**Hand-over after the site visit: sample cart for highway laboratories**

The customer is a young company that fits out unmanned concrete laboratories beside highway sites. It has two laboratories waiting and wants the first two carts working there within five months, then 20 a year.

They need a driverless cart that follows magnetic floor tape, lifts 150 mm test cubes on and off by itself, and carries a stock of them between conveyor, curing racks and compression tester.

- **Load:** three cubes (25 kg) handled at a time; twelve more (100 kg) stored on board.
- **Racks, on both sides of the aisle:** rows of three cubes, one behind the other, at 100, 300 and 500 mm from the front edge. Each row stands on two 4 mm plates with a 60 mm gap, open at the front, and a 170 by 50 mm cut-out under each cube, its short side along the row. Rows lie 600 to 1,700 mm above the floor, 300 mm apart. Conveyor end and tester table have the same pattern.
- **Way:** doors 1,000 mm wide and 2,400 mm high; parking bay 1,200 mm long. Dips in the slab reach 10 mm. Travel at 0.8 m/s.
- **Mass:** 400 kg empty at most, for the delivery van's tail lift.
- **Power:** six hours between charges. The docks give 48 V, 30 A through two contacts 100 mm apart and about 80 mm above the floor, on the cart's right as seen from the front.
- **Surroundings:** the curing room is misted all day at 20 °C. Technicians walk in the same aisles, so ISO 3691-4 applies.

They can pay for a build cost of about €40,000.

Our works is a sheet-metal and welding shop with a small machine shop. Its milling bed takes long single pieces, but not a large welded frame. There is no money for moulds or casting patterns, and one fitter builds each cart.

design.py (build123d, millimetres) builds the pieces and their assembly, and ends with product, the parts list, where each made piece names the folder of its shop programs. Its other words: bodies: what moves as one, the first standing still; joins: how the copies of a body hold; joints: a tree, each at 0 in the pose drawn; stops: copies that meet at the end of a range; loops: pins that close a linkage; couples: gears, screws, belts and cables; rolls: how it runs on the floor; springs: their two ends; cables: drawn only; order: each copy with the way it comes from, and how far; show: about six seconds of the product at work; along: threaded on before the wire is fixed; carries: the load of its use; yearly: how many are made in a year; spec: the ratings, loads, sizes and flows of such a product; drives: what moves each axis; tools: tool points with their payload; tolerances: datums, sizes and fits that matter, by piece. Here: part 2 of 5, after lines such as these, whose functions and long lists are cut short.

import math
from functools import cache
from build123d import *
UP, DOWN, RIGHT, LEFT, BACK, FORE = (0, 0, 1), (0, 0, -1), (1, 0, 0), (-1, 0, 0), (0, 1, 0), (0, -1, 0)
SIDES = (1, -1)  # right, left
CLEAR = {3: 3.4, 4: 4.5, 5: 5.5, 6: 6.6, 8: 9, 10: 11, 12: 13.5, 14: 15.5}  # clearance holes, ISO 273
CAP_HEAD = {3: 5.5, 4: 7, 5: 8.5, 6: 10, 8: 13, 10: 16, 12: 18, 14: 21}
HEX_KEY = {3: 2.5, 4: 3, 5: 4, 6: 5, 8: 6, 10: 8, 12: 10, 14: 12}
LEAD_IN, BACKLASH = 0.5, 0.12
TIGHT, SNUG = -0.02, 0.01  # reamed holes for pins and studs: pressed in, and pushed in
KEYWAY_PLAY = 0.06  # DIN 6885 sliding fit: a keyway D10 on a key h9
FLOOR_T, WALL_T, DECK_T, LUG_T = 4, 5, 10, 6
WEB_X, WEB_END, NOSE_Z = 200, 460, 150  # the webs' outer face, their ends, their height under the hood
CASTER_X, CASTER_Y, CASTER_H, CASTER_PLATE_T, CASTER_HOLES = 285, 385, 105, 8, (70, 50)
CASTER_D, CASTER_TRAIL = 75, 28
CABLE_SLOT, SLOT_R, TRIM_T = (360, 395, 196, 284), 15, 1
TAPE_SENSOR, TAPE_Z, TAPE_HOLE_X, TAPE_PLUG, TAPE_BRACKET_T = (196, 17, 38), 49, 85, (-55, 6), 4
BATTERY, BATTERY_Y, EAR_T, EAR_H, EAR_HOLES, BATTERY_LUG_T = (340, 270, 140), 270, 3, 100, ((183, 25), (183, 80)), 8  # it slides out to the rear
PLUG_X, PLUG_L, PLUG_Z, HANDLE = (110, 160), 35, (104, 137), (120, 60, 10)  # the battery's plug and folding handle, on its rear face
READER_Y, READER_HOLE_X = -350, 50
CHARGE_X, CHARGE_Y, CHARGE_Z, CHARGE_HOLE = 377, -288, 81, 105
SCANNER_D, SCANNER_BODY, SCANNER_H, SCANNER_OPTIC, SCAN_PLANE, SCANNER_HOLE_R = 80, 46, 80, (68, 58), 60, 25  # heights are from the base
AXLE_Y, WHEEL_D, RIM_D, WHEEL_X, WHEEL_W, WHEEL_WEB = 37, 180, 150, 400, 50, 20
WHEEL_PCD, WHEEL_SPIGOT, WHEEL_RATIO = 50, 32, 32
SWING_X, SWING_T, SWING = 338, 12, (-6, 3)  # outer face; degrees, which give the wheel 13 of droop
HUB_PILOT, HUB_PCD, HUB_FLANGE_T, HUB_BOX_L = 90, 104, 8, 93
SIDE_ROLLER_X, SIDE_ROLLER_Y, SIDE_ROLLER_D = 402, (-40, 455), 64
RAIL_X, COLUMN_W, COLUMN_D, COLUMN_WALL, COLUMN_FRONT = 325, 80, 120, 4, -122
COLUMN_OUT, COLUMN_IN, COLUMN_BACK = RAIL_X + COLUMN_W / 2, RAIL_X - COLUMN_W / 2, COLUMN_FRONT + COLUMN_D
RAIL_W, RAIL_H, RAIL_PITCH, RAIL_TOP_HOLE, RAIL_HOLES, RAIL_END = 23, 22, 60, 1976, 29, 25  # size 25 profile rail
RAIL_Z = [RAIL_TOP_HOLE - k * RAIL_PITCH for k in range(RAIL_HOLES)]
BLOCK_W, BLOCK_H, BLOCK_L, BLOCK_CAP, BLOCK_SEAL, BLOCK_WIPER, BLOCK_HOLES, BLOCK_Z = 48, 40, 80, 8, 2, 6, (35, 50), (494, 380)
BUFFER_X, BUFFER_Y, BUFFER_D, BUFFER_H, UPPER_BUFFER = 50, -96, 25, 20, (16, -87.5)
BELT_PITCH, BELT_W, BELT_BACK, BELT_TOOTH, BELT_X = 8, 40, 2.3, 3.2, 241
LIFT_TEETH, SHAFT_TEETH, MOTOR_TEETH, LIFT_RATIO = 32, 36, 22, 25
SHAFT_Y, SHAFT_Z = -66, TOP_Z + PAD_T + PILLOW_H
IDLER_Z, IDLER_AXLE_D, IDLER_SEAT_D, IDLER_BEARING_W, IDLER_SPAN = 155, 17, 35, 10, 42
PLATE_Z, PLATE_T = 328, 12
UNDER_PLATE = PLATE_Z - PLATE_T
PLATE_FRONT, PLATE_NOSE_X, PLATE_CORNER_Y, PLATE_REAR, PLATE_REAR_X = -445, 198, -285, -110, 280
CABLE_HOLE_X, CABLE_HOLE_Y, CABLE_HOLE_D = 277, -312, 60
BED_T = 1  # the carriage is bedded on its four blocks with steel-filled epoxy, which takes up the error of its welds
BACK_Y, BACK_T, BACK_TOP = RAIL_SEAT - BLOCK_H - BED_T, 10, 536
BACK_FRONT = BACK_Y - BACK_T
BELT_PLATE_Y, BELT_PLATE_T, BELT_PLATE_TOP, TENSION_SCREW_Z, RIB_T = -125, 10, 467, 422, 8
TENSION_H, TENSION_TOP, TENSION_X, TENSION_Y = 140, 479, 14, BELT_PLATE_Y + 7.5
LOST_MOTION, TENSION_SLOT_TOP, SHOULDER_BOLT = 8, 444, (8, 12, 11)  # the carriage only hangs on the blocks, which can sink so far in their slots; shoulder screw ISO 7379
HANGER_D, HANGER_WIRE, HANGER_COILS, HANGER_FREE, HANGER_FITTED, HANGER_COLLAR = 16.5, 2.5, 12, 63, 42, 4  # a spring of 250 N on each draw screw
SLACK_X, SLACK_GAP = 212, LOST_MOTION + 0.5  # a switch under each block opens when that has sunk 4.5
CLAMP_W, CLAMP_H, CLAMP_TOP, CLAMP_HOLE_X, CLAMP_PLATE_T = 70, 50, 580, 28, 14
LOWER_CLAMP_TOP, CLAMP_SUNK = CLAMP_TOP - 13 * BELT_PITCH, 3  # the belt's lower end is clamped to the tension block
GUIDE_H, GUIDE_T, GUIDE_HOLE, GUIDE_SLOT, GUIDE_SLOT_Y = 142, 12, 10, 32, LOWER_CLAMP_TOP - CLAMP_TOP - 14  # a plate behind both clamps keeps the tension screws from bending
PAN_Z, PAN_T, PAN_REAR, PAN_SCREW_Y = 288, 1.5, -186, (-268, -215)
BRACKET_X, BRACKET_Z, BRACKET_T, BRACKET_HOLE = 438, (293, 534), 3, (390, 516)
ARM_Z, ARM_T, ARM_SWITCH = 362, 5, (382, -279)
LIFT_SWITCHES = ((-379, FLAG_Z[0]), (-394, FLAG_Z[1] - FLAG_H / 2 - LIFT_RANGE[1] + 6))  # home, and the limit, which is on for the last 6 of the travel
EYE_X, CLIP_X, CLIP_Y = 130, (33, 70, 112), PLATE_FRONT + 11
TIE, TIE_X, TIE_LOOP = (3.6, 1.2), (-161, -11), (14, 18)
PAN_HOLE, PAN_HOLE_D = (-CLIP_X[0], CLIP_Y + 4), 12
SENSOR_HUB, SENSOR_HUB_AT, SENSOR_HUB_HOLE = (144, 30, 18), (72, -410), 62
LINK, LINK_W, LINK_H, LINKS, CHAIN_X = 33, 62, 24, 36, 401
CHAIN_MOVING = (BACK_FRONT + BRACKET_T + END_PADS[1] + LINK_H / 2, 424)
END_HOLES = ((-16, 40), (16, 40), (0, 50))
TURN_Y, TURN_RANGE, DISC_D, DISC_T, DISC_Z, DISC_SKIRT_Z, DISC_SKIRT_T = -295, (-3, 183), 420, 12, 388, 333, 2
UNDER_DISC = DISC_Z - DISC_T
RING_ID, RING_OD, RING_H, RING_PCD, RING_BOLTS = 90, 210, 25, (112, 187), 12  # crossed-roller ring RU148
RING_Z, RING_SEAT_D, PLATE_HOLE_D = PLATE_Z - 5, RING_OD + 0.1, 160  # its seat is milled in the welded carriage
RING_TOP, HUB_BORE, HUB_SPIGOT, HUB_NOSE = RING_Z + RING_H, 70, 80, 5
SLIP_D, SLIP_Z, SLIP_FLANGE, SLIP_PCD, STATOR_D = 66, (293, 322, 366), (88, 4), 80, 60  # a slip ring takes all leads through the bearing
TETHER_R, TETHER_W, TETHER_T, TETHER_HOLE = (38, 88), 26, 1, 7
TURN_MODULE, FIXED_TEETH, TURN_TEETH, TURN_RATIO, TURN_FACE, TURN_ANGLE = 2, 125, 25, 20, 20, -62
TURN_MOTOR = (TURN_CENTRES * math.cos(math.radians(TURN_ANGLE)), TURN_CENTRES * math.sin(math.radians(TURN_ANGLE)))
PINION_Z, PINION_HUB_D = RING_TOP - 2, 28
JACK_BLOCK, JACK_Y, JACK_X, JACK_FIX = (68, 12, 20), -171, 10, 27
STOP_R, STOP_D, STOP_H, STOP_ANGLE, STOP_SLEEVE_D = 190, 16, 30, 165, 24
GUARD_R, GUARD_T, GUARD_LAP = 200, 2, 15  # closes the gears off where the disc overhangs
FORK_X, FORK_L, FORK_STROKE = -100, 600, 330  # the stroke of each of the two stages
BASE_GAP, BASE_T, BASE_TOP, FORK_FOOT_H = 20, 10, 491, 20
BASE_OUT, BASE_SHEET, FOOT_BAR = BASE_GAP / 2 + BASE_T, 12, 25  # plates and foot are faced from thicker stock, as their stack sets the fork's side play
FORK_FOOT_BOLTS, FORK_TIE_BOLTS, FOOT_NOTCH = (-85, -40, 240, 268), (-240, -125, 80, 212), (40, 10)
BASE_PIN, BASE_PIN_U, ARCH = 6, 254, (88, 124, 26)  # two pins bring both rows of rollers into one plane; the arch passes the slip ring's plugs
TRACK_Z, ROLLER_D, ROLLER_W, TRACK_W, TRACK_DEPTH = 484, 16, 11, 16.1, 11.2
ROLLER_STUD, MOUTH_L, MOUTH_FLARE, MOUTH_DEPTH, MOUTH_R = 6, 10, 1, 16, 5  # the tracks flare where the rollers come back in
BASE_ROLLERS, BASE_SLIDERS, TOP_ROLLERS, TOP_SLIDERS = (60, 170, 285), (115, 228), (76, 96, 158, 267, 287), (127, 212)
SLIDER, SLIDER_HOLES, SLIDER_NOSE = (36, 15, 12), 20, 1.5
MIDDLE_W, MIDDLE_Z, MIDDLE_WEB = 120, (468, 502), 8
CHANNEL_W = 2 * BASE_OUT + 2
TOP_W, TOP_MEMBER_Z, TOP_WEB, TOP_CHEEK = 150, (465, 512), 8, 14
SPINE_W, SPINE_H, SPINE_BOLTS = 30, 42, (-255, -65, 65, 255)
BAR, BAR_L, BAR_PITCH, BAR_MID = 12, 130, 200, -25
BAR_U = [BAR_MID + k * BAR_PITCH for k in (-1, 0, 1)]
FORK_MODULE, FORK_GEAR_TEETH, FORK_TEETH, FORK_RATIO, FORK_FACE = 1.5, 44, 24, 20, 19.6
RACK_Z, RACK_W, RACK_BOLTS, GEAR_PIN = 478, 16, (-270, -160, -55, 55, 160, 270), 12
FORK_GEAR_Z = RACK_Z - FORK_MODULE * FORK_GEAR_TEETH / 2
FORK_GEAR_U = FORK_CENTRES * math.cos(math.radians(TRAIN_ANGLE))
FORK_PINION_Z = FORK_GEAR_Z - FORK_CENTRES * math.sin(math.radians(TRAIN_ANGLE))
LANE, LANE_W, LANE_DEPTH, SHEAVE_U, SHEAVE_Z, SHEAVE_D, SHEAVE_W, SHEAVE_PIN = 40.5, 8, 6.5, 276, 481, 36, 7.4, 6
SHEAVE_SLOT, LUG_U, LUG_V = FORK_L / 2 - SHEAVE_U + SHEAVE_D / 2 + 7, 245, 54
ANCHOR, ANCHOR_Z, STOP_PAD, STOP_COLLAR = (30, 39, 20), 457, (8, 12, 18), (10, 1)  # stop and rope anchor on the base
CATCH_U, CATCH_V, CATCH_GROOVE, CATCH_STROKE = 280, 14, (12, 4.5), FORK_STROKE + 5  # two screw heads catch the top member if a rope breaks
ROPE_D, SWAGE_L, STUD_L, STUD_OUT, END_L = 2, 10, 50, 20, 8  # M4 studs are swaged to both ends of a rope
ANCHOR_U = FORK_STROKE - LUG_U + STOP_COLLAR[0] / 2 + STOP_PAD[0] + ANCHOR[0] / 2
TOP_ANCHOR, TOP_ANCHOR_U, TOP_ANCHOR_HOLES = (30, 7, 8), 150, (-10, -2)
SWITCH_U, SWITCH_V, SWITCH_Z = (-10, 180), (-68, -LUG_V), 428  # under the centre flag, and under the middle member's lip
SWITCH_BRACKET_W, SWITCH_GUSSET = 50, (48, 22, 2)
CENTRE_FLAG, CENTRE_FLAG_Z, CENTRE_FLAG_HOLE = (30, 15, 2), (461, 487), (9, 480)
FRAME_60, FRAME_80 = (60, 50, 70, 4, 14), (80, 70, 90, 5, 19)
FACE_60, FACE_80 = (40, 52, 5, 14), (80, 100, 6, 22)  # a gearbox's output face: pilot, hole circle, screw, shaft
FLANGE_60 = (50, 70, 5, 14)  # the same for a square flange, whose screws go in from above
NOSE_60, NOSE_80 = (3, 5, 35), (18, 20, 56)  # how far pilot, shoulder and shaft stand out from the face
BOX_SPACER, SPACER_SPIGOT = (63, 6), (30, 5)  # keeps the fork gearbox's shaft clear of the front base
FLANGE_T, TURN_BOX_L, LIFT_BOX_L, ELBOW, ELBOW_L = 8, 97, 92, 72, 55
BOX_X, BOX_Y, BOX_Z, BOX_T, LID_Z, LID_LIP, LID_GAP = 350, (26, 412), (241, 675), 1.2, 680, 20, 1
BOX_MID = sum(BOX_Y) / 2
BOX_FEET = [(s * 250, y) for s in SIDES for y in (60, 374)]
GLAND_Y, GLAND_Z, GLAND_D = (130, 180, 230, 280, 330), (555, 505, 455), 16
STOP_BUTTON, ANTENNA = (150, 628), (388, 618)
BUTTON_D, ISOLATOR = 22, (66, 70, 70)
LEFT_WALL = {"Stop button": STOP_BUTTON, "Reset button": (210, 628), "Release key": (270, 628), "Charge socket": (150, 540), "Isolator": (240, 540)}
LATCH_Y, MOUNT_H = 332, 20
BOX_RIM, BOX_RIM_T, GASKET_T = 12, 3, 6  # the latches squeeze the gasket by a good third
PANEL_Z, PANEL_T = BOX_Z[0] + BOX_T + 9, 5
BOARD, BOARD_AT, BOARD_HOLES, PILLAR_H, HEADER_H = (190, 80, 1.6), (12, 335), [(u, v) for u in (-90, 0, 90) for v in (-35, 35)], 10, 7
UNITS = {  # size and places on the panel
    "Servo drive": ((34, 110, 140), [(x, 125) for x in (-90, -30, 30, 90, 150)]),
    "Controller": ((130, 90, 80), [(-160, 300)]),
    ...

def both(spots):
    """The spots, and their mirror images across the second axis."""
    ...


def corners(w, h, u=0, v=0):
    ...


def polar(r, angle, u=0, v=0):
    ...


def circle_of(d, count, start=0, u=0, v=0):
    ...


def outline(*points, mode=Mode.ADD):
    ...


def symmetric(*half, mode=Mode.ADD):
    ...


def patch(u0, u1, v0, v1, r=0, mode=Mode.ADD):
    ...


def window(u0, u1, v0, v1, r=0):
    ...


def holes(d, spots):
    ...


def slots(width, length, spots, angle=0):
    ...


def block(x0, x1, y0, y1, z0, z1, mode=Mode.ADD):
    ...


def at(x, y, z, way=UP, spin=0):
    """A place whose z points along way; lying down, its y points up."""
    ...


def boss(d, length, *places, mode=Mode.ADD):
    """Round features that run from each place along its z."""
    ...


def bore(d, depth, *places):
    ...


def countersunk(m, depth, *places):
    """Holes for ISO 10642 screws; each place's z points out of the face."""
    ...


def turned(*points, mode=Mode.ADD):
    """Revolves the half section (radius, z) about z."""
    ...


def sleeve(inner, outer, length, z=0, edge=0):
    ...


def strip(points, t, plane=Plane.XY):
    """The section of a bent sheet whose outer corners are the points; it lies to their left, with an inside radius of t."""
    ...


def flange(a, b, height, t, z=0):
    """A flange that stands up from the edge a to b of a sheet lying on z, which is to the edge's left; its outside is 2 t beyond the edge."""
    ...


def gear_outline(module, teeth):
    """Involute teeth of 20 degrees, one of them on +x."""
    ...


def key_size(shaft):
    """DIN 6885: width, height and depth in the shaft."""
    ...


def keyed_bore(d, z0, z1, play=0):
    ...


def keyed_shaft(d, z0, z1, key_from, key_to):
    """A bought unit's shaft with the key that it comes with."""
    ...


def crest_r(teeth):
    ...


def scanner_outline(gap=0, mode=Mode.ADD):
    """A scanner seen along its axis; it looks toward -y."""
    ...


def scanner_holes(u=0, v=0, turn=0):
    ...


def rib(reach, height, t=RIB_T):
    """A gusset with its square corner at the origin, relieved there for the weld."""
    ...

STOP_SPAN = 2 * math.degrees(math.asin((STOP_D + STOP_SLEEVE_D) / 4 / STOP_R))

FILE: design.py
STOP_SPOTS = [polar(STOP_R, STOP_ANGLE + end + s * STOP_SPAN, 0, TURN_Y) for end, s in zip(TURN_RANGE, (-1, 1))]
HOME_SPOT = polar(STOP_R, STOP_ANGLE, 0, TURN_Y)
PLATE_EDGE = [(PLATE_NOSE_X, PLATE_FRONT), (COLUMN_OUT, PLATE_CORNER_Y)]
BELT_FACE = SHAFT_Y - crest_r(LIFT_TEETH) - BELT_BACK  # the back of the belts' front runs
CLAMP_DEEP = BELT_FACE + BELT_BACK - BELT_PLATE_Y
TETHER_SPOTS = both([(TETHER_HOLE, TURN_Y + TETHER_R[1])])
HANGER_SPOTS, SLACK_SPOTS = both([(BELT_X, TENSION_Y)]), both([(SLACK_X, TENSION_Y)])


def make_carriage_plate():
    with BuildPart() as p:
        with BuildSketch():
            symmetric(*PLATE_EDGE, (COLUMN_OUT, BACK_Y), (PLATE_REAR_X, BACK_Y), (PLATE_REAR_X, PLATE_REAR), (BUFFER_X + 40, PLATE_REAR), (BUFFER_X + 20, BUFFER_Y + 18))
            holes(PLATE_HOLE_D, [(0, TURN_Y)])
            holes(CABLE_HOLE_D, both([(CABLE_HOLE_X, CABLE_HOLE_Y)]))
            holes(CLEAR[8], circle_of(RING_PCD[1], RING_BOLTS, 15, 0, TURN_Y) + HANGER_SPOTS)
            holes(8, STOP_SPOTS + SLACK_SPOTS)
            holes(8.5, [HOME_SPOT])
            holes(4, TETHER_SPOTS)
        extrude(amount=PLATE_T)
        bore(RING_SEAT_D, PLATE_T, Pos(0, TURN_Y, RING_Z - UNDER_PLATE))
        bore(4, 12, *[at(s * COLUMN_OUT, y, PLATE_T / 2, (-s, 0, 0)) for s in SIDES for y in PAN_SCREW_Y])
    return p.part


def make_gear_guard():
    with BuildPart() as p:
        with BuildSketch():
            Circle(GUARD_R)
            window(-GUARD_R, GUARD_R, PLATE_FRONT + GUARD_LAP - TURN_Y, GUARD_R)
        extrude(amount=GUARD_T)
    return p.part


def make_back_plate():
    with BuildPart() as p:
        with BuildSketch():
            patch(COLUMN_IN - 2, COLUMN_OUT, PLATE_Z, BACK_TOP)
            holes(CLEAR[6], [spot for z in BLOCK_Z for spot in corners(*BLOCK_HOLES, RAIL_X, z)])
            holes(5, [(RAIL_X - BLOCK_HOLES[0] / 2, BLOCK_Z[0])])
        extrude(amount=BACK_T)
    return p.part


def make_belt_plate():
    low = TENSION_SCREW_Z - LOST_MOTION - SHOULDER_BOLT[0] / 2
    with BuildPart() as p:
        with BuildSketch():
            patch(BELT_X - 36, BELT_X + 36, PLATE_Z, BELT_PLATE_TOP)
            slots(CLEAR[8], TENSION_SLOT_TOP - low, [(BELT_X, (TENSION_SLOT_TOP + low) / 2)], 90)
        extrude(amount=BELT_PLATE_T)
    return p.part


def make_hanger_sleeve():
    """The carriage rests on its upper end, and the spring on its collar."""
    a, b, r = CLEAR[8] / 2 - 0.25, HANGER_D / 2 - HANGER_WIRE - 0.25, HANGER_D / 2
    with BuildPart() as p:
        turned((a, -HANGER_COLLAR), (r, -HANGER_COLLAR), (r, 0), (b, 0), (b, HANGER_FITTED), (a, HANGER_FITTED))
    return p.part


def make_hanger_spring():
    with BuildPart() as p:
        sleeve(HANGER_D - 2 * HANGER_WIRE, HANGER_D, HANGER_FITTED)
    return p.part


def belt_seat(height):
    block(-CLAMP_W / 2, CLAMP_W / 2, -height, 0, 0, CLAMP_DEEP)
    block(-BELT_W / 2 - 0.5, BELT_W / 2 + 0.5, -height, 0, 0, BELT_BACK, Mode.SUBTRACT)


def make_tension_block():
    with BuildPart() as p:
        belt_seat(TENSION_H)
        bore(6, CLAMP_DEEP, Pos(0, TENSION_SCREW_Z - TENSION_TOP))
        bore(8, 36, at(0, -TENSION_H, BELT_FACE + BELT_BACK - TENSION_Y, BACK))
        bore(6, 30, *[at(s * TENSION_X, 0, BELT_FACE + BELT_BACK - TENSION_Y, FORE) for s in SIDES])
        with Locations(*[(s * CLAMP_HOLE_X, LOWER_CLAMP_TOP - CLAMP_H / 2 - TENSION_TOP, CLAMP_DEEP) for s in SIDES]):
            CounterBoreHole(CLEAR[5] / 2, 5, CLAMP_SUNK)
    return p.part


def make_belt_clamp():
    with BuildPart() as p:
        belt_seat(CLAMP_H)
        bore(CLEAR[5], CLAMP_DEEP, *[Pos(s * CLAMP_HOLE_X, -CLAMP_H / 2) for s in SIDES])
        with Locations(*[at(s * TENSION_X, 0, BELT_FACE + BELT_BACK - TENSION_Y, BACK) for s in SIDES]):
            CounterBoreHole(CLEAR[6] / 2, 5.5, 7)
    return p.part


BELT_TEETH_Z = [IDLER_Z + 20 + k * BELT_PITCH for k in range(int((SHAFT_Z - IDLER_Z - 40) / BELT_PITCH))]
CLAMP_GROOVE, CLAMP_GROOVES = (BELT_W + 6, 5.2, BELT_TOOTH + 0.3), [z - CLAMP_TOP for z in BELT_TEETH_Z if -CLAMP_H - 2 < z - CLAMP_TOP < 2]


def make_clamp_plate():
    with BuildPart() as p:
        block(-CLAMP_W / 2, CLAMP_W / 2, -CLAMP_H, 0, -CLAMP_PLATE_T, 0)
        with BuildSketch():
            with Locations(*[(0, y) for y in CLAMP_GROOVES]):
                SlotOverall(*CLAMP_GROOVE[:2])
        extrude(amount=-CLAMP_GROOVE[2], mode=Mode.SUBTRACT)
        bore(5, CLAMP_PLATE_T, *[at(s * CLAMP_HOLE_X, -y, 0, DOWN) for s in SIDES for y in (CLAMP_H / 2, GUIDE_HOLE)])
    return p.part


def make_guide_plate():
    """Its slots are screwed up once the belt is tight."""
    with BuildPart() as p:
        with BuildSketch():
            patch(-CLAMP_W / 2, CLAMP_W / 2, -GUIDE_H, 0)
            holes(CLEAR[5], both([(CLAMP_HOLE_X, -GUIDE_HOLE)]))
            slots(CLEAR[5], GUIDE_SLOT, both([(CLAMP_HOLE_X, GUIDE_SLOT_Y)]), 90)
        extrude(amount=GUIDE_T)
    return p.part


PAN_SLANT = math.degrees(math.atan2(PLATE_CORNER_Y - PLATE_FRONT, COLUMN_OUT - PLATE_NOSE_X))
HOLE_TO_EDGE = (Rot(0, 0, -PAN_SLANT) * Pos(CABLE_HOLE_X - PLATE_NOSE_X, CABLE_HOLE_Y - PLATE_FRONT)).position.Y
TIES = [Pos(x, PLATE_FRONT - PAN_T) for x in TIE_X]  # each lies on the pan's outside, and its y points inward
LONG_TIE, LONG_TIE_LOOP = Pos(CABLE_HOLE_X, CABLE_HOLE_Y) * Rot(0, 0, PAN_SLANT) * Pos(0, -HOLE_TO_EDGE - 2), (HOLE_TO_EDGE + 2.2 - CABLE_HOLE_D / 2, PLATE_Z - PAN_Z)


def make_pan():
    (x0, y0), (x1, y1) = PLATE_EDGE
    rim = [(-x1 + PAN_T, PAN_REAR), (-x1 + PAN_T, y1 + 0.7), (-x0 + 0.5, y0 + PAN_T), (x0 - 0.5, y0 + PAN_T), (x1 - PAN_T, y1 + 0.7), (x1 - PAN_T, PAN_REAR)]
    with BuildPart() as p:
        with BuildSketch():
            outline(*rim)
        extrude(amount=PAN_T)
        for a, b in zip(rim, rim[1:]):
            relief = (Vector(b) - Vector(a)).normalized() * 0.2
            flange(tuple(Vector(a) + relief)[:2], tuple(Vector(b) - relief)[:2], PLATE_Z - PAN_Z, PAN_T)
        bore(CLEAR[4], PAN_T, *[at(s * x1, y, PLATE_Z - PLATE_T / 2 - PAN_Z, (s, 0, 0)) for s in SIDES for y in PAN_SCREW_Y])
        bore(CLEAR[3], PAN_T + 1, *[at(EYE_X, y0 + 0.5, z, FORE) for z in (10, 24)])
        bore(PAN_HOLE_D, PAN_T, Pos(*PAN_HOLE))
        bore(5, PAN_T, *[place * Pos(0, TIE_LOOP[0] + TIE[1] / 2) for place in TIES], LONG_TIE * Pos(0, LONG_TIE_LOOP[0] + TIE[1] / 2))
        bore(5, PAN_T, *[place * at(0, 0, TIE_LOOP[1] + TIE[1] / 2, BACK) for place in TIES])
        bore(CLEAR[4], PAN_T, *[Pos(*SENSOR_HUB_AT) * Pos(s * SENSOR_HUB_HOLE, 0) for s in SIDES])
    return p.part


def make_chain_bracket():
    """Drawn in (x, z), with its rear face on the sketch plane."""
    t, (z0, z1) = BRACKET_T, BRACKET_Z
    with BuildPart() as p:
        with BuildSketch():
            patch(COLUMN_OUT, BRACKET_X - 2 * t, z0 + 4 * t, z1)
            patch(COLUMN_OUT + 6, BRACKET_X - 4 * t, z0 + 2 * t, z0 + 5 * t)
            window(CHAIN_X - 19, CHAIN_X + 17, 316, 356, 12)
            holes(CLEAR[4], [(CHAIN_X + u, CHAIN_MOVING[1] - v) for u, v in END_HOLES] + [BRACKET_HOLE])
        extrude(amount=t)
        extrude(strip([(BRACKET_X, -24), (BRACKET_X, t), (BRACKET_X - 3 * t, t)], t, Plane.XZ.offset(-z0 - 4 * t)), amount=z1 - z0 - 4 * t, dir=BACK)
        flange((COLUMN_OUT + 6, z0 + 2 * t), (BRACKET_X - 4 * t, z0 + 2 * t), 112, t)
        with BuildSketch(Plane.XZ.offset(-z0)):
            outline((BRACKET_X - 4 * t, 20), (BRACKET_X - 4 * t, 112), (COLUMN_OUT + 18, 112))
        extrude(amount=-t, mode=Mode.SUBTRACT)
    return p.part


def make_switch_arm():
    x, y = ARM_SWITCH
    with BuildPart() as p:
        with BuildSketch():
            outline((RAIL_X + 8, BACK_FRONT), (x + 14, BACK_FRONT), (x + 14, y - 14), (x - 14, y - 14), (x - 14, BACK_FRONT - 22), (RAIL_X + 8, BACK_FRONT - 22))
            slots(8.5, 50, [(x, y + 18)], 90)
        extrude(amount=ARM_T)
    return p.part


def make_limit_tab():
    with BuildPart() as p:
        with BuildSketch():
            patch(LIFT_SWITCHES[1][0] - 12, -COLUMN_OUT, LIFT_SWITCHES[1][1] - 14, BACK_TOP + 4)
            holes(8.5, LIFT_SWITCHES)
        extrude(amount=ARM_T)
    return p.part


# ---------------------------------------------------------------- turntable

def make_fixed_gear_blank():
    with BuildPart() as p:
        sleeve(160, TURN_MODULE * (FIXED_TEETH + 2), TURN_FACE, edge=LEAD_IN)
        bore(RING_OD + 0.05, RING_TOP - PINION_Z, Pos())
    return p.part


def make_fixed_gear():
    with BuildPart() as p:
        add(make_fixed_gear_blank())
        extrude(gear_outline(TURN_MODULE, FIXED_TEETH), amount=TURN_FACE, mode=Mode.INTERSECT)
        bore(8, TURN_FACE, *[Pos(u, v) for u, v in circle_of(RING_PCD[1], RING_BOLTS, 15 - TURN_ANGLE)])
    return p.part


def pinion(module, teeth, face):
    with BuildPart() as p:
        extrude(gear_outline(module, teeth), amount=face)
        keyed_bore(FACE_60[3], 0, face, KEYWAY_PLAY)
    return p.part


PINION_L = DISC_Z - NOSE_60[1] - PINION_Z


def make_turn_pinion():
    """Its hub reaches up to the shoulder of the gearbox's shaft."""
    with BuildPart() as p:
        add(pinion(TURN_MODULE, TURN_TEETH, TURN_FACE))
        boss(PINION_HUB_D, PINION_L - TURN_FACE, at(0, 0, 0, DOWN))
        keyed_bore(FACE_60[3], TURN_FACE - PINION_L, 0, KEYWAY_PLAY)
    return p.part


def make_turntable_hub():
    h, a, low, high = UNDER_DISC - RING_TOP, HUB_BORE / 2, RING_ID / 2 - 0.02, HUB_SPIGOT / 2 - 0.03
    with BuildPart() as p:
        turned((a + 1, -HUB_NOSE), (low - LEAD_IN, -HUB_NOSE), (low, LEAD_IN - HUB_NOSE), (low, 0), (65, 0), (65, h), (high, h), (high, h + 8 - LEAD_IN), (high - LEAD_IN, h + 8),
            (a + 1, h + 8), (a, h + 7), (a, 1 - HUB_NOSE))
        bore(4, 12, *[Pos(u, v, -HUB_NOSE) for u, v in circle_of(SLIP_PCD, 3, 30)])
        bore(CLEAR[8], h, *[Pos(u, v) for u, v in circle_of(RING_PCD[0], RING_BOLTS, 15)])
    return p.part


def make_disc():
    _, pcd, screw, _ = FLANGE_60
    with BuildPart() as p:
        with BuildSketch():
            Circle(DISC_D / 2)
            holes(HUB_SPIGOT + 0.2, [(0, 0)])
            holes(8, circle_of(RING_PCD[0], RING_BOLTS, 15) + [polar(STOP_R, STOP_ANGLE)])
            holes(CLEAR[8], [(FORK_X + u, 0) for u in FORK_FOOT_BOLTS])
            holes(TURN_MODULE * (TURN_TEETH + 3), [TURN_MOTOR])  # the drive lifts out with its pinion
            holes(screw, circle_of(pcd, 4, 45, *TURN_MOTOR))
            holes(CLEAR[5], [(TURN_MOTOR[0] + s * JACK_FIX, JACK_Y) for s in SIDES])
        extrude(amount=DISC_T)
    return p.part


def make_disc_skirt():
    with BuildPart() as p:
        sleeve(DISC_D - 2 * DISC_SKIRT_T, DISC_D, UNDER_DISC - DISC_SKIRT_Z)
    return p.part


def make_jack_block():
    w, t, h = JACK_BLOCK
    with BuildPart() as p:
        block(-w / 2, w / 2, -t / 2, t / 2, 0, h)
        bore(5, h, *[Pos(s * JACK_FIX, 0) for s in SIDES])
        bore(5, t, *[at(s * JACK_X, -t / 2, h / 2, BACK) for s in SIDES])
    return p.part


def make_stop_post():
    with BuildPart() as p:
        sleeve(8.5, STOP_D, STOP_H, edge=LEAD_IN)
    return p.part


def make_tether():
    """A thin arm that keeps the slip ring's stator from turning, and follows its wobble."""
    near, far = TETHER_R
    with BuildPart() as p:
        with BuildSketch():
            patch(-TETHER_W / 2, TETHER_W / 2, near - 6, far + 6, 3)
            holes(CLEAR[4], [(0, near), *both([(TETHER_HOLE, far)])])
        extrude(amount=TETHER_T)
    return p.part


# ---------------------------------------------------------------- fork

def mirrored(spots):
    return [s * u for s in SIDES for u in spots]


def slider_holes(middles):
    return [u + s * SLIDER_HOLES / 2 for u in mirrored(middles) for s in SIDES]


def base_plate_sketch(side, fit):
    """What the two plates of the fork's base share; the anchor is on the given side, and the pins have the given fit. The four pin holes are reamed through both plates, which then stay a pair."""
    patch(-FORK_L / 2, FORK_L / 2, DISC_Z, BASE_TOP, 2)
    window(*ARCH[:2], DISC_Z - 10, DISC_Z + ARCH[2], 8)
    holes(ROLLER_STUD + TIGHT, [(u, TRACK_Z) for u in mirrored(BASE_ROLLERS)])
    holes(4, [(u, TRACK_Z) for u in slider_holes(BASE_SLIDERS)])
    holes(GEAR_PIN + fit, both([(FORK_GEAR_U, FORK_GEAR_Z)]))
    holes(BASE_PIN + fit, both([(BASE_PIN_U, DISC_Z + FORK_FOOT_H / 2)]))
    holes(5, [(side * ANCHOR_U + s * 8, ANCHOR_Z - 3) for s in SIDES])
    holes(12, [(u, 424) for u in (-286, -244, -224)])


def make_front_base():
    with BuildPart() as p:
        with BuildSketch():
            base_plate_sketch(1, SNUG)
            holes(6, [(u, DISC_Z + FORK_FOOT_H / 2) for u in FORK_TIE_BOLTS])
            holes(4, [(u + s * 7, SWITCH_Z - 16) for u in SWITCH_U for s in SIDES])
            with BuildLine():  # a window for greasing the gears
                ThreePointArc((-92, 436), (-79, 411), (-54, 402))
                Polyline((-54, 402), (-54, 426), (-64, 436), (-92, 436))
            make_face(mode=Mode.SUBTRACT)
        extrude(amount=BASE_T)
    return p.part

def make_rear_base():
    _, pcd, screw, _ = FACE_60
    with BuildPart() as p:
        with BuildSketch():
            base_plate_sketch(-1, TIGHT)
            holes(CLEAR[6], [(u, DISC_Z + FORK_FOOT_H / 2) for u in FORK_TIE_BOLTS])
            holes(SPACER_SPIGOT[0], [(0, FORK_PINION_Z)])
        extrude(amount=BASE_T)
        countersunk(screw, BASE_T, *[Pos(u, v, BASE_T) for u, v in circle_of(pcd, 4, 45, 0, FORK_PINION_Z)])
    return p.part


def make_gearbox_spacer():
    """The gearbox's face lies on z = 0."""
    (pilot, pcd, screw, shaft), (d, t), sunk = FACE_60, BOX_SPACER, NOSE_60[0] + 0.3
    inner, r, top = shaft / 2 + 3.5, SPACER_SPIGOT[0] / 2 - 0.02, t + SPACER_SPIGOT[1]
    with BuildPart() as p:
        turned((pilot / 2 + LEAD_IN, 0), (d / 2, 0), (d / 2, t), (r, t), (r, top - LEAD_IN), (r - LEAD_IN, top), (inner, top), (inner, sunk), (pilot / 2, sunk), (pilot / 2, LEAD_IN))
        bore(CLEAR[screw], t, *[Pos(u, v) for u, v in circle_of(pcd, 4, 45)])
    return p.part


def make_fork_foot():
    with BuildPart() as p:
        with BuildSketch():
            patch(-FORK_L / 2 + 20, FORK_L / 2 - 20, 0, FORK_FOOT_H)
            window(-FOOT_NOTCH[0] / 2, FOOT_NOTCH[0] / 2, FORK_FOOT_H - FOOT_NOTCH[1], FORK_FOOT_H)
            holes(CLEAR[6], [(u, FORK_FOOT_H / 2) for u in (*FORK_TIE_BOLTS, *mirrored([BASE_PIN_U]))])
        extrude(amount=BASE_GAP)
        bore(8, FORK_FOOT_H, *[at(u, 0, BASE_GAP / 2, BACK) for u in FORK_FOOT_BOLTS])
    return p.part


def make_fork_pinion():
    return pinion(FORK_MODULE, FORK_TEETH, FORK_FACE)


def make_fork_gear():
    with BuildPart() as p:
        extrude(gear_outline(FORK_MODULE, FORK_GEAR_TEETH), amount=FORK_FACE)
        bore(GEAR_PIN + 2, FORK_FACE, Pos())
    return p.part


def make_rack():
    """Its pitch line is the x axis, with a tooth at the origin; the teeth point down."""
    m, back = FORK_MODULE, MIDDLE_Z[1] - MIDDLE_WEB - RACK_Z
    step, slope = math.pi * m, math.tan(math.radians(20))
    count = int(FORK_L / 2 / step)
    with BuildPart() as p:
        block(-FORK_L / 2, FORK_L / 2, -RACK_W / 2, RACK_W / 2, -m, back)
        with BuildSketch(Plane.XZ):
            mouth, root = step / 4 + 0.03 + m * slope, step / 4 + 0.03 - 1.25 * m * slope
            with Locations(*[((k + 0.5) * step, 0) for k in range(-count - 1, count + 1)]):
                outline((-mouth, -m), (mouth, -m), (root, 1.25 * m), (-root, 1.25 * m))
        extrude(amount=RACK_W, both=True, mode=Mode.SUBTRACT)
        bore(5, 11, *[at(u, 0, back, DOWN) for u in RACK_BOLTS])
    return p.part


def mouth_height(u):
    """Half the height of a track's flared mouth, at u from the middle."""
    return TRACK_W / 2 + (u - FORK_L / 2 + MOUTH_L) * MOUTH_FLARE / MOUTH_L


def make_middle_member():
    """Its origin lies in the plane of the rollers' axes."""
    half, (low, high) = FORK_L / 2, (z - TRACK_Z for z in MIDDLE_Z)
    with BuildPart() as p:
        with BuildSketch(Plane.YZ):
            patch(-MIDDLE_W / 2, MIDDLE_W / 2, low, high)
            window(-CHANNEL_W / 2, CHANNEL_W / 2, low, high - MIDDLE_WEB)
            window(-CHANNEL_W / 2 - TRACK_DEPTH, CHANNEL_W / 2 + TRACK_DEPTH, -TRACK_W / 2, TRACK_W / 2)
            for s in SIDES:
                window(s * (MIDDLE_W / 2 - TRACK_DEPTH), s * MIDDLE_W / 2, -TRACK_W / 2, TRACK_W / 2)
                window(s * LANE - LANE_W / 2, s * LANE + LANE_W / 2, high - LANE_DEPTH, high)
        extrude(amount=half, both=True)
        with BuildSketch():
            with Locations(*[(s * half, s * LANE) for s in SIDES]):
                SlotOverall(2 * SHEAVE_SLOT, LANE_W)
        extrude(amount=high + 1, both=True, mode=Mode.SUBTRACT)
        with BuildSketch(Plane.XZ) as mouths:
            for s in SIDES:
                outline(*[(s * u, side * mouth_height(u)) for u, side in ((half - MOUTH_DEPTH, -1), (half + 10, -1), (half + 10, 1), (half - MOUTH_DEPTH, 1))])
            fillet(mouths.vertices(), MOUTH_R)
        extrude(amount=MIDDLE_W, both=True, mode=Mode.SUBTRACT)
        bore(SHEAVE_PIN + TIGHT, MIDDLE_W / 2 - CHANNEL_W / 2 - 5, *[at(s * SHEAVE_U, s * MIDDLE_W / 2, SHEAVE_Z - TRACK_Z, (0, -s, 0)) for s in SIDES])
        bore(6, -low, *[Pos(s * LUG_U, s * LUG_V, low) for s in SIDES])
        bore(6, MIDDLE_WEB, *[at(s * CATCH_U, s * CATCH_V, high, DOWN) for s in SIDES])
        countersunk(5, MIDDLE_WEB, *[Pos(u, 0, high) for u in RACK_BOLTS])
    return p.part


CATCH_END = CATCH_U - CATCH_STROKE - CAP_HEAD[6] / 2  # each groove runs from here out of the member's end
CATCH_L = FORK_L / 2 + CATCH_GROOVE[0] - CATCH_END


def make_top_member():
    """Its origin lies in the plane of the rollers' axes."""
    low, high = (z - TRACK_Z for z in TOP_MEMBER_Z)
    with BuildPart() as p:
        with BuildSketch(Plane.YZ):
            patch(-TOP_W / 2, TOP_W / 2, low, high)
            window(-TOP_W / 2 + TOP_CHEEK, TOP_W / 2 - TOP_CHEEK, low, high - TOP_WEB)
        extrude(amount=FORK_L / 2, both=True)
        with BuildSketch(Plane.XY.offset(high - TOP_WEB)):
            with Locations(*[(s * (CATCH_END + CATCH_L / 2), s * CATCH_V) for s in SIDES]):
                SlotOverall(CATCH_L, CATCH_GROOVE[0])
        extrude(amount=CATCH_GROOVE[1], mode=Mode.SUBTRACT)
        with Locations(*[at(u, s * TOP_W / 2, 0, (0, s, 0)) for s in SIDES for u in mirrored(TOP_ROLLERS)]):
            CounterBoreHole((ROLLER_STUD + SNUG) / 2, 8, 6, TOP_CHEEK)
        bore(3, TOP_CHEEK, *[at(SWITCH_U[0] + s * CENTRE_FLAG_HOLE[0], -TOP_W / 2, CENTRE_FLAG_HOLE[1] - TRACK_Z, BACK) for s in SIDES])
        bore(4, TOP_CHEEK, *[at(u, s * TOP_W / 2, 0, (0, -s, 0)) for s in SIDES for u in slider_holes(TOP_SLIDERS)])
        bore(6, TOP_WEB, *[at(u, 0, high, DOWN) for u in SPINE_BOLTS])
        countersunk(3, TOP_WEB, *[Pos(s * (u - TOP_ANCHOR_U), s * LANE, high) for s in SIDES for u in TOP_ANCHOR_HOLES])
    return p.part


def make_slider():
    w, h, t = SLIDER
    with BuildPart() as p:
        with BuildSketch(Plane.XZ):
            symmetric((w / 2, 0), (w / 2, t - SLIDER_NOSE), (w / 2 - SLIDER_NOSE, t))
        extrude(amount=h / 2, both=True)
        with Locations(*[(s * SLIDER_HOLES / 2, 0, t) for s in SIDES]):
            CounterBoreHole(CLEAR[4] / 2, 4, 5)
    return p.part


def make_sheave():
    r, half = SHEAVE_D / 2, SHEAVE_W / 2
    side = [(SHEAVE_PIN / 2 + 0.015, half), (r + 2.5, half), (r + 2.5, half - 2), (r - ROPE_D / 2, half - 2)]
    with BuildPart() as p:
        turned(*side, *[(a, -z) for a, z in reversed(side)])
    return p.part


def make_base_anchor():
    w, reach, h = ANCHOR
    with BuildPart() as p:
        block(-w / 2, w / 2, -h / 2, h / 2, 0, reach)
        with Locations(*[(s * 8, -3, reach) for s in SIDES]):
            CounterBoreHole(CLEAR[5] / 2, 4.75, 6)
        bore(CLEAR[4], w, at(-w / 2, SHEAVE_Z - SHEAVE_D / 2 - ANCHOR_Z, LANE - BASE_OUT, RIGHT))
    return p.part


def make_top_anchor():
    length, w, h = TOP_ANCHOR
    with BuildPart() as p:
        block(-length / 2, length / 2, -w / 2, w / 2, -h, 0)
        bore(3, h, *[at(u, 0, 0, DOWN) for u in TOP_ANCHOR_HOLES])
        bore(4, END_L + 3, at(length / 2, 0, -h / 2, LEFT))
    return p.part


def make_spine():
    with BuildPart() as p:
        block(-FORK_L / 2, FORK_L / 2, -SPINE_W / 2, SPINE_W / 2, 0, SPINE_H)
        for u in BAR_U:
            block(u - BAR / 2 - 0.05, u + BAR / 2 + 0.05, -SPINE_W, SPINE_W, SPINE_H - BAR, SPINE_H, Mode.SUBTRACT)
        bore(4, 14, *[at(u, 0, SPINE_H - BAR, DOWN) for u in BAR_U])
        with Locations(*[(u, 0, SPINE_H) for u in SPINE_BOLTS]):
            CounterBoreHole(CLEAR[6] / 2, 5.5, 9.5)
    return p.part


def make_crossbar():
    with BuildPart() as p:
        block(-BAR / 2, BAR / 2, -BAR_L / 2, BAR_L / 2, -BAR, 0)
        countersunk(4, BAR, Pos())
    return p.part


def make_switch_bracket():
    far, near = (v + BASE_OUT for v in SWITCH_V)
    with BuildPart() as p:
        extrude(strip([(0, -24), (0, 0), (far - 12, 0)], 2, Plane.YZ), amount=SWITCH_BRACKET_W / 2, both=True)
        with BuildSketch():
            with Locations((0, (far + near) / 2)):
                SlotCenterToCenter(near - far, 8.5, rotation=90)
        extrude(amount=-2, mode=Mode.SUBTRACT)
        bore(CLEAR[4], 2, *[at(s * 7, 0, -16, FORE) for s in SIDES])
    return p.part


def make_switch_gusset():
    reach, height, t = SWITCH_GUSSET
    with BuildPart() as p:
        add(rib(reach, height, t))
        with BuildSketch():
            outline((6, 5), (reach - 14, 5), (6, height - 6))
        extrude(amount=t, mode=Mode.SUBTRACT)
    return p.part


def make_centre_flag():
    """It reaches under the top member's cheek, and is over its switch only while the fork is stowed."""
    (w, reach, t), (low, high), (u, z) = CENTRE_FLAG, CENTRE_FLAG_Z, CENTRE_FLAG_HOLE
    with BuildPart() as p:
        extrude(strip([(-t, high), (-t, low), (reach - t, low)], t, Plane.YZ), amount=w / 2, both=True)
        bore(CLEAR[3], t, *[at(s * u, 0, z, FORE) for s in SIDES])
    return p.part


# ---------------------------------------------------------------- control box

GLANDS = [(y, z) for z in GLAND_Z for y in GLAND_Y]
LATCHES = [at(0, BOX_Y[0], 0, FORE), at(0, BOX_Y[1], 0, BACK), at(BOX_X, LATCH_Y, 0, RIGHT), at(-BOX_X, LATCH_Y, 0, LEFT)]


def unit_feet(size, x=0, y=0):
    return [(x, y + s * (size[1] / 2 + 6)) for s in SIDES]


UNIT_SCREWS = [spot for size, places in UNITS.values() for x, y in places for spot in unit_feet(size, x, y)]
PILLARS = [(BOARD_AT[0] + u, BOARD_AT[1] + v) for u, v in BOARD_HOLES]


def make_box_tub():
    (y0, y1), (z0, z1) = BOX_Y, BOX_Z
    with BuildPart() as p:
        extrude(strip([(-BOX_X, z1), (-BOX_X, z0), (BOX_X, z0), (BOX_X, z1)], BOX_T, Plane.XZ.offset(-y0 - BOX_T)), amount=y1 - y0 - 2 * BOX_T, dir=BACK)
        bore(CLEAR[8], BOX_T, *[Pos(x, y, z0) for x, y in BOX_FEET])
        bore(GLAND_D + 0.3, BOX_T, *[at(BOX_X, y, z, LEFT) for y, z in GLANDS])
        bore(BUTTON_D + 0.3, BOX_T, at(BOX_X, *STOP_BUTTON, LEFT), *[at(-BOX_X, *spot, RIGHT) for spot in LEFT_WALL.values()])
        bore(6.5, BOX_T, at(BOX_X, *ANTENNA, LEFT))
    return p.part


def make_box_wall():
    with BuildPart() as p:
        with BuildSketch() as face:
            patch(-BOX_X, BOX_X, *BOX_Z)
            fillet(face.vertices().group_by(Axis.Y)[0], 2 * BOX_T)
        extrude(amount=BOX_T)
    return p.part


def make_box_rim():
    """The flat face on which the lid's gasket seals, wherever the lid sits in its play."""
    with BuildPart() as p:
        with BuildSketch():
            patch(-BOX_X + BOX_T, BOX_X - BOX_T, BOX_Y[0] + BOX_T, BOX_Y[1] - BOX_T)
            with Locations((0, BOX_MID)):
                RectangleRounded(2 * (BOX_X - BOX_RIM), BOX_Y[1] - BOX_Y[0] - 2 * BOX_RIM, 3, mode=Mode.SUBTRACT)
        extrude(amount=BOX_RIM_T)
    return p.part


def make_lid():
    """Drawn lying on its top, with the lips up."""
    x, y = BOX_X + LID_GAP - BOX_T, (BOX_Y[1] - BOX_Y[0]) / 2 + LID_GAP - BOX_T
    with BuildPart() as p:
        block(-x, x, -y, y, 0, BOX_T)
        for a, b in (((-x + 0.3, -y), (x - 0.3, -y)), ((x, -y + 0.3), (x, y - 0.3)), ((x - 0.3, y), (-x + 0.3, y)), ((-x, y - 0.3), (-x, -y + 0.3))):
            flange(a, b, LID_LIP, BOX_T)
    return p.part


def make_panel():
    with BuildPart() as p:
        with BuildSketch():
            patch(-BOX_X + 25, BOX_X - 25, BOX_Y[0] + 15, BOX_Y[1] - 15, 10)
            holes(CLEAR[8], BOX_FEET)
            holes(4, UNIT_SCREWS)
            holes(3, PILLARS)
        extrude(amount=PANEL_T)
    return p.part


def make_panel_spacer():
    with BuildPart() as p:
        sleeve(CLEAR[8], 20, PANEL_Z - BOX_Z[0] - BOX_T, edge=LEAD_IN)
    return p.part


def make_interface_board():
    with BuildPart() as p:
        with BuildSketch():
            Rectangle(*BOARD[:2])
            holes(3.2, BOARD_HOLES)
        extrude(amount=BOARD[2])
    return p.part


# ---------------------------------------------------------------- standard parts

def hex_socket(af, z0, z1):
    extrude(Face(Wire.make_polygon([(*spot, z0) for spot in circle_of(af / math.cos(math.pi / 6), 6)])), amount=z1 - z0, dir=UP, mode=Mode.SUBTRACT)


def shank(m, length):
    return [(m / 2, 0), (m / 2, 0.1 * m - length), (0.4 * m, -length), (0, -length)]


@cache
def cap_screw(m, length):
    r = CAP_HEAD[m] / 2
    with BuildPart() as p:
        turned((0, m), (r - 0.1 * m, m), (r, 0.9 * m), (r, 0), *shank(m, length))
        hex_socket(HEX_KEY[m], 0.45 * m, m)
    return p.part


@cache
def button_screw(m, length):
    r, h = 0.95 * m, 0.55 * m
    with BuildPart() as p:
        turned((0, h), (0.4 * r, h), (0.9 * r, 0.4 * h), (r, 0.15 * h), (r, 0), *shank(m, length))
        hex_socket(0.62 * m, 0.3 * h, h)
    return p.part


@cache
def sunk_screw(m, length):
    with BuildPart() as p:
        turned((0, 0), (1.12 * m, 0), (m / 2, -0.62 * m), *shank(m, length)[1:])
        hex_socket(0.62 * m, -0.44 * m, 0)
    return p.part


def hex_bolt(m, af, height, length):
    with BuildPart() as p:
        with BuildSketch():
            RegularPolygon(af / 2, 6, major_radius=False)
        extrude(amount=height)
        turned((0, 0), *shank(m, length))
    return p.part


def shoulder_screw(m, d, length, thread_length):
    """Its shoulder lies on z = 0."""
    with BuildPart() as p:
        turned((0, length + 5.5), (6, length + 5.5), (6.5, length + 5), (6.5, length), (d / 2 - 0.01, length), (d / 2 - 0.01, 0), *shank(m, thread_length))
        hex_socket(4, length + 2, length + 5.5)
    return p.part


def set_screw(m, length):
    with BuildPart() as p:
        turned((0, 0), *shank(m, length))
        hex_socket(m / 2, -m / 2, 0)
    return p.part


@cache
def nut(m, af, height):
    with BuildPart() as p:
        with BuildSketch():
            RegularPolygon(af / 2, 6, major_radius=False)
            holes(m, [(0, 0)])
        extrude(amount=height)
    return p.part


@cache
def cable_bush(hole, length):
    r = hole / 2
    return lathed((r - 1, -length), (r, -length), (r, 0), (r + 1.5, 0), (r + 1.5, 1.5), (r - 1, 1.5))


def ring(inner, outer, length):
    with BuildPart() as p:
        sleeve(inner, outer, length)
    return p.part


def dowel(d, length):
    with BuildPart() as p:
        turned((0, 0), (0.4 * d, 0), (d / 2, 0.1 * d), (d / 2, length - 0.1 * d), (0.4 * d, length), (0, length))
    return p.part


def lathed(*points):
    with BuildPart() as p:
        turned(*points)
    return p.part


def parallel_key(shaft, length):
    w, h, sunk = key_size(shaft)
    with BuildPart() as p:
        with BuildSketch(Plane.YZ.offset(shaft / 2 - sunk)):
            SlotOverall(length - 0.1, w - 0.02, rotation=90)
        extrude(amount=h)
    return p.part


# ---------------------------------------------------------------- bought units

def motor_section(frame, z, corner):
    half = frame / 2
    points = [(half, half - corner), (half - corner, half), (corner - half, half), (-half, half - corner)]
    return Face(Wire.make_polygon([(s * u, s * v, z) for s in SIDES for u, v in points]))


@cache
def servo_case(size, length):
    """Its flange lies on z = 0; the socket for the hybrid cable points to +y."""
    frame, pilot, pcd, screw, shaft = size
    with BuildPart() as p:
        extrude(motor_section(frame, 0, 1.5), amount=FLANGE_T, dir=DOWN)
        extrude(motor_section(frame, -FLANGE_T, frame / 8), amount=length - FLANGE_T - 22, dir=DOWN)
        extrude(motor_section(frame - 2, 22 - length, frame / 7), amount=22, dir=DOWN)
        boss(pilot - 0.04, 3, Pos())
        block(-9, 9, 0, frame / 2 + 9, 2 - length, 24 - length)
        bore(CLEAR[screw], FLANGE_T, *[Pos(u, v, -FLANGE_T) for u, v in circle_of(pcd, 4, 45)])
        bore(CAP_HEAD[screw] + 4, length - FLANGE_T, *[Pos(u, v, -length) for u, v in circle_of(pcd, 4, 45)])
        bore(shaft + 0.2, length - 7, Pos(0, 0, 10 - length))
        bore(frame / 2 + 0.6, length / 2 + 0.4, Pos(0, 0, -15.2 - length / 2))
    return p.part


@cache
def servo_rotor(size, length):
    with BuildPart() as p:
        boss(size[4], length + 19, Pos(0, 0, 11 - length))
        boss(size[0] / 2, length / 2, Pos(0, 0, -15 - length / 2))
    return p.part


def collar_screw(size):
    """The seat of the screw that draws the input's slit collar shut."""
    return at(size[4] / 2 + 5.5, 4, 10, BACK)


@cache
def gearbox_input(size):
    """The clamp hub and sun gear, drawn from the motor's flange."""
    r = size[4] / 2
    with BuildPart() as p:
        turned((r, 4), (r + 11, 4), (r + 11, 16), (r + 6, 16), (r + 6, 36.8), (0, 36.8), (0, 31), (r, 31))
        block(0, r + 12, -0.75, 0.75, 4, 28, Mode.SUBTRACT)
        bore(8, 20, collar_screw(size))
        bore(CLEAR[4], 4, collar_screw(size) * Pos(0, 0, -4))
        bore(4, 20, collar_screw(size) * Pos(0, 0, -24))
    return p.part


def motor_seat(size, place):
    """Cuts a gearbox's input side; the place is that of the motor."""
    _, pilot, pcd, screw, shaft = size
    bore(pilot, 3.5, place)
    bore(shaft + 12.4, 37.5, place)
    bore(shaft + 23, 16.5, place)
    bore(8, 45, place * collar_screw(size))
    bore(screw, 14, *[place * Pos(u, v) for u, v in circle_of(pcd, 4, 45)])


def output_face(face, nose, depth, tapped=True):
    pilot, pcd, screw, shaft = face
    boss(pilot - 0.04, nose[0], Pos())
    if tapped:
        bore(screw, 14, *[at(u, v, 0, DOWN) for u, v in circle_of(pcd, 4, 45)])
    bore(shaft + 5.4, nose[0] + depth, Pos(0, 0, -depth))
    bore(36.4, depth - 19.8, Pos(0, 0, -depth))


def gearbox_output(face, nose, depth, tap=0):
    _, shoulder, end = nose
    with BuildPart() as p:
        boss(36, depth - 20, Pos(0, 0, -depth))
        boss(face[3] + 5, shoulder + 20, Pos(0, 0, -20))
        keyed_shaft(face[3], shoulder, end, shoulder + 1, end - 1)
        if tap:
            bore(tap, 20, at(0, 0, end, DOWN))
    return p.part


HUB_SEAT, LIFT_SEAT, TURN_SEAT = Pos(0, 0, -HUB_BOX_L), at(0, 0, -LIFT_BOX_L, UP, 90), at(0, 0, -TURN_BOX_L, UP, 90)  # where the motors sit
ELBOW_SEAT = at(ELBOW_L, 0, -ELBOW, LEFT, 180)


def turn_gearbox():
    with BuildPart() as p:
        extrude(motor_section(60, 0, 1.5), amount=FLANGE_T, dir=DOWN)
        extrude(motor_section(60, -FLANGE_T, 8), amount=57 - FLANGE_T, dir=DOWN)
        output_face(FLANGE_60, NOSE_60, TURN_BOX_L - 36.8, tapped=False)
        bore(CLEAR[5], FLANGE_T, *[at(u, v, 0, DOWN) for u, v in circle_of(FLANGE_60[1], 4, 45)])
        bore(CAP_HEAD[5] + 2, 57, *[at(u, v, -FLANGE_T, DOWN) for u, v in circle_of(FLANGE_60[1], 4, 45)])
    return p.part


def turn_adapter():
    with BuildPart() as p:
        boss(60, 16, Pos(0, 0, -73))
        extrude(motor_section(60, -73, 1.5), amount=TURN_BOX_L - 73, dir=DOWN)
        motor_seat(FRAME_60, TURN_SEAT)
        bore(36.4, 4, Pos(0, 0, 36.8 - TURN_BOX_L))
    return p.part


def lift_gearbox():
    with BuildPart() as p:
        boss(80, LIFT_BOX_L - 28, Pos(0, 0, 28 - LIFT_BOX_L))
        extrude(motor_section(80, -LIFT_BOX_L, 1.5), amount=28, dir=UP)
        extrude(motor_section(82, 0, 1.5), amount=16, dir=DOWN)
        output_face(FACE_80, NOSE_80, LIFT_BOX_L - 36.8)
        motor_seat(FRAME_80, LIFT_SEAT)
    return p.part


def fork_gearbox():
    with BuildPart() as p:
        extrude(motor_section(60, 0, 4), amount=ELBOW + 30, dir=DOWN)
        block(0, ELBOW_L, -30, 30, -ELBOW - 30, -ELBOW + 30)
        output_face(FACE_60, NOSE_60, ELBOW + 10.2)
        motor_seat(FRAME_60, ELBOW_SEAT)
    return p.part


WHEEL_FLANGE = WHEEL_X - WHEEL_WEB - SWING_X


def hub_gearbox():
    with BuildPart() as p:
        boss(HUB_PCD + 14, HUB_FLANGE_T, Pos())
        boss(80, WHEEL_FLANGE - 5, Pos())
        boss(HUB_PILOT - 0.05, HUB_BOX_L - 25, Pos(0, 0, 25 - HUB_BOX_L))
        extrude(motor_section(60, -HUB_BOX_L, 1.5), amount=25, dir=UP)
        motor_seat(FRAME_60, HUB_SEAT)
        bore(CLEAR[6], HUB_FLANGE_T, *[Pos(u, v) for u, v in circle_of(HUB_PCD, 6)])
        bore(40.2, HUB_BOX_L, Pos(0, 0, 36.8 - HUB_BOX_L))
        bore(63.2, WHEEL_FLANGE, Pos(0, 0, 15.8))
        bore(60.2, 30.4, Pos(0, 0, -50.2))
    return p.part


def hub_output():
    r = WHEEL_SPIGOT / 2 - 0.02
    with BuildPart() as p:
        turned((0, 37 - HUB_BOX_L), (20, 37 - HUB_BOX_L), (20, -50), (30, -50), (30, -20), (20, -20), (20, 16), (31.5, 16), (31.5, WHEEL_FLANGE), (r, WHEEL_FLANGE),
            (r, WHEEL_FLANGE + 18), (r - 1, WHEEL_FLANGE + 19), (0, WHEEL_FLANGE + 19))
        bore(6, 16, *[at(u, v, WHEEL_FLANGE, DOWN) for u, v in circle_of(WHEEL_PCD, 6)])
    return p.part


def tyre():
    with BuildPart() as p:
        sleeve(RIM_D + 0.1, WHEEL_D, WHEEL_W)
        fillet([e for e in p.edges().filter_by(GeomType.CIRCLE) if e.radius > RIM_D / 2 + 1], 5)
    return p.part


def caster_top():
    with BuildPart() as p:
        with BuildSketch(Plane.XY.offset(-4)):
            RectangleRounded(CASTER_HOLES[0] + 20, CASTER_HOLES[1] + 20, 8)
            holes(CLEAR[8], corners(*CASTER_HOLES))
        extrude(amount=4)
        boss(58, 8, Pos(0, 0, -12))
        turned((0, -12), (6, -12), (6, -19), (11, -19), (11, -23), (0, -23))
    return p.part


CASTER_DROP = CASTER_H - CASTER_D / 2


def caster_fork():
    with BuildPart() as p:
        with BuildSketch(Plane.YZ):
            outline((-22, -13), (22, -13), (CASTER_TRAIL + 11, -CASTER_DROP), (CASTER_TRAIL + 6, -CASTER_DROP - 10), (CASTER_TRAIL - 10, -CASTER_DROP - 8))
        extrude(amount=19, both=True)
        block(-16, 16, -40, 60, -100, -18.8, Mode.SUBTRACT)
        boss(58, 6.6, Pos(0, 0, -18.8))
        bore(12.2, 10, Pos(0, 0, -20))
        boss(10, 44, at(-22, CASTER_TRAIL, -CASTER_DROP, RIGHT))
    return p.part


def caster_wheel():
    with BuildPart() as p:
        sleeve(10.1, CASTER_D, 31.6, -15.8)
        fillet([e for e in p.edges().filter_by(GeomType.CIRCLE) if e.radius > 20], 6)
    return p.part


def battery():
    w, h, t = HANDLE
    with BuildPart() as p:
        with BuildSketch():
            RectangleRounded(*BATTERY[:2], 8)
        extrude(amount=BATTERY[2])
        block(7 - WEB_X, WEB_X - 7, BATTERY[1] / 2, BATTERY[1] / 2 + EAR_T, 2, EAR_H)  # the face plate with its ears
        bore(CLEAR[6], EAR_T, *[at(x, BATTERY[1] / 2, z, BACK) for x, z in both(EAR_HOLES)])
        block(*PLUG_X, BATTERY[1] / 2, BATTERY[1] / 2 + PLUG_L, *PLUG_Z)
        with BuildSketch(Plane.XZ.offset(-BATTERY[1] / 2 - EAR_T)):  # the handle, folded down
            patch(-w / 2, w / 2, EAR_H - 5 - h, EAR_H - 5, 2 * t)
            window(t - w / 2, w / 2 - t, EAR_H - 5 - h + t, EAR_H - 5 - t, t)
        extrude(amount=-t)
    return p.part


def edge_trim():
    x0, x1, y0, y1 = CABLE_SLOT
    with BuildPart() as p:
        for out, height in ((0, -DECK_T), (4, 1.5)):
            with BuildSketch():
                patch(x0 - out, x1 + out, y0 - out, y1 + out, SLOT_R + out)
                window(x0 + TRIM_T, x1 - TRIM_T, y0 + TRIM_T, y1 - TRIM_T, SLOT_R - TRIM_T)
            extrude(amount=height)
    return p.part


def swage_stud(thread_length):
    """The sleeve that grips the rope lies above z = 0."""
    return lathed((0, SWAGE_L), (1.9, SWAGE_L), (1.9, 0), *shank(4, thread_length))


def tape_sensor():
    w, t, h = TAPE_SENSOR
    with BuildPart() as p:
        block(-w / 2, w / 2, -h / 2, h / 2, 0, t)
        chamfer(p.edges().group_by(Axis.Z)[-1], 2)
        boss(12, 12, Pos(*TAPE_PLUG, -12))
        boss(6, 1.5, Pos(61, 13, t))
        with Locations(*[(s * TAPE_HOLE_X, 0, t) for s in SIDES]):
            CounterBoreHole(CLEAR[4] / 2, 4, 5)
    return p.part


def tag_reader():
    with BuildPart() as p:
        block(-34, 34, -34, 34, 0, 30)
        block(-READER_HOLE_X - 8, READER_HOLE_X + 8, -20, 20, 0, 4)
        bore(CLEAR[4], 4, *[Pos(s * READER_HOLE_X, 0) for s in SIDES])
    return p.part


def charge_base():
    with BuildPart() as p:
        block(-CHARGE_HOLE - 8, CHARGE_HOLE + 8, -19, 19, 0, 10)
        bore(CLEAR[5], 10, *[Pos(s * CHARGE_HOLE, 0) for s in SIDES])
        bore(8, 10, *[Pos(s * 50, 0) for s in SIDES])
    return p.part


def charge_strip():
    with BuildPart() as p:
        block(-42, 42, -9, 9, 10, 13)
        boss(8, 22, Pos(0, 0, -12))
    return p.part


def scanner():
    """Its base lies on z = 0, and its sockets are in its flat back."""
    with BuildPart() as p:
        with BuildSketch():
            scanner_outline()
        extrude(amount=SCANNER_BODY)
        turned((0, SCANNER_BODY), (SCANNER_OPTIC[0] / 2, SCANNER_BODY), (SCANNER_OPTIC[1] / 2, SCANNER_H), (0, SCANNER_H))
        bore(5, 10, *[Pos(*spot) for spot in scanner_holes()])
    return p.part


def side_roller():
    r = SIDE_ROLLER_D / 2
    with BuildPart() as p:
        turned((0, -11), (5, -11), (5, 0), (12, 0), (12, 2), (r - 3, 2), (r, 5), (r, 17), (r - 3, 20), (24, 20), (24, 29), (22, 31), (14, 31), (14, 35), (0, 35))
        hex_socket(8, 29, 35)
    return p.part


def rail_section(gap=0):
    w = RAIL_W / 2 + gap
    symmetric((w, 0), (w, 7), (w - 2.5, 9.5), (w - 2.5, 13.5), (w, 16 - gap), (w, RAIL_H - 2), (w - 2, RAIL_H + gap))


def rail():
    """It runs along y, which is the height above the floor."""
    with BuildPart() as p:
        with BuildSketch(Plane.XZ.offset(-RAIL_Z[0] - RAIL_END)):
            rail_section()
        extrude(amount=RAIL_Z[0] - RAIL_Z[-1] + 2 * RAIL_END)
        with Locations(*[(0, z, RAIL_H) for z in RAIL_Z]):
            CounterBoreHole(3.5, 5.5, 9)
    return p.part


CAP_SCREW = (18, 20)
CAP_HOLES = [at(u, v, CAP_SCREW[1], FORE if v > 0 else BACK) for u, v in corners(2 * CAP_SCREW[0], BLOCK_L)]


def rail_block(width, top, length):
    with BuildPart() as p:
        with BuildSketch(Plane.XZ):
            patch(-width / 2, width / 2, 5.5, top)
            with BuildSketch(mode=Mode.SUBTRACT):
                rail_section(0.05)
        extrude(amount=length / 2, both=True)
    return p.part


def block_body():
    with BuildPart() as p:
        add(rail_block(BLOCK_W, BLOCK_H, BLOCK_L))
        bore(6, 8, *[at(u, v, BLOCK_H, DOWN) for u, v in corners(*BLOCK_HOLES)])
        bore(3, 10, *CAP_HOLES)
    return p.part


def block_bed():
    with BuildPart() as p:
        with BuildSketch(Plane.XY.offset(BLOCK_H)):
            Rectangle(BLOCK_W, BLOCK_L)
            holes(CLEAR[6], corners(*BLOCK_HOLES))
        extrude(amount=BED_T)
    return p.part
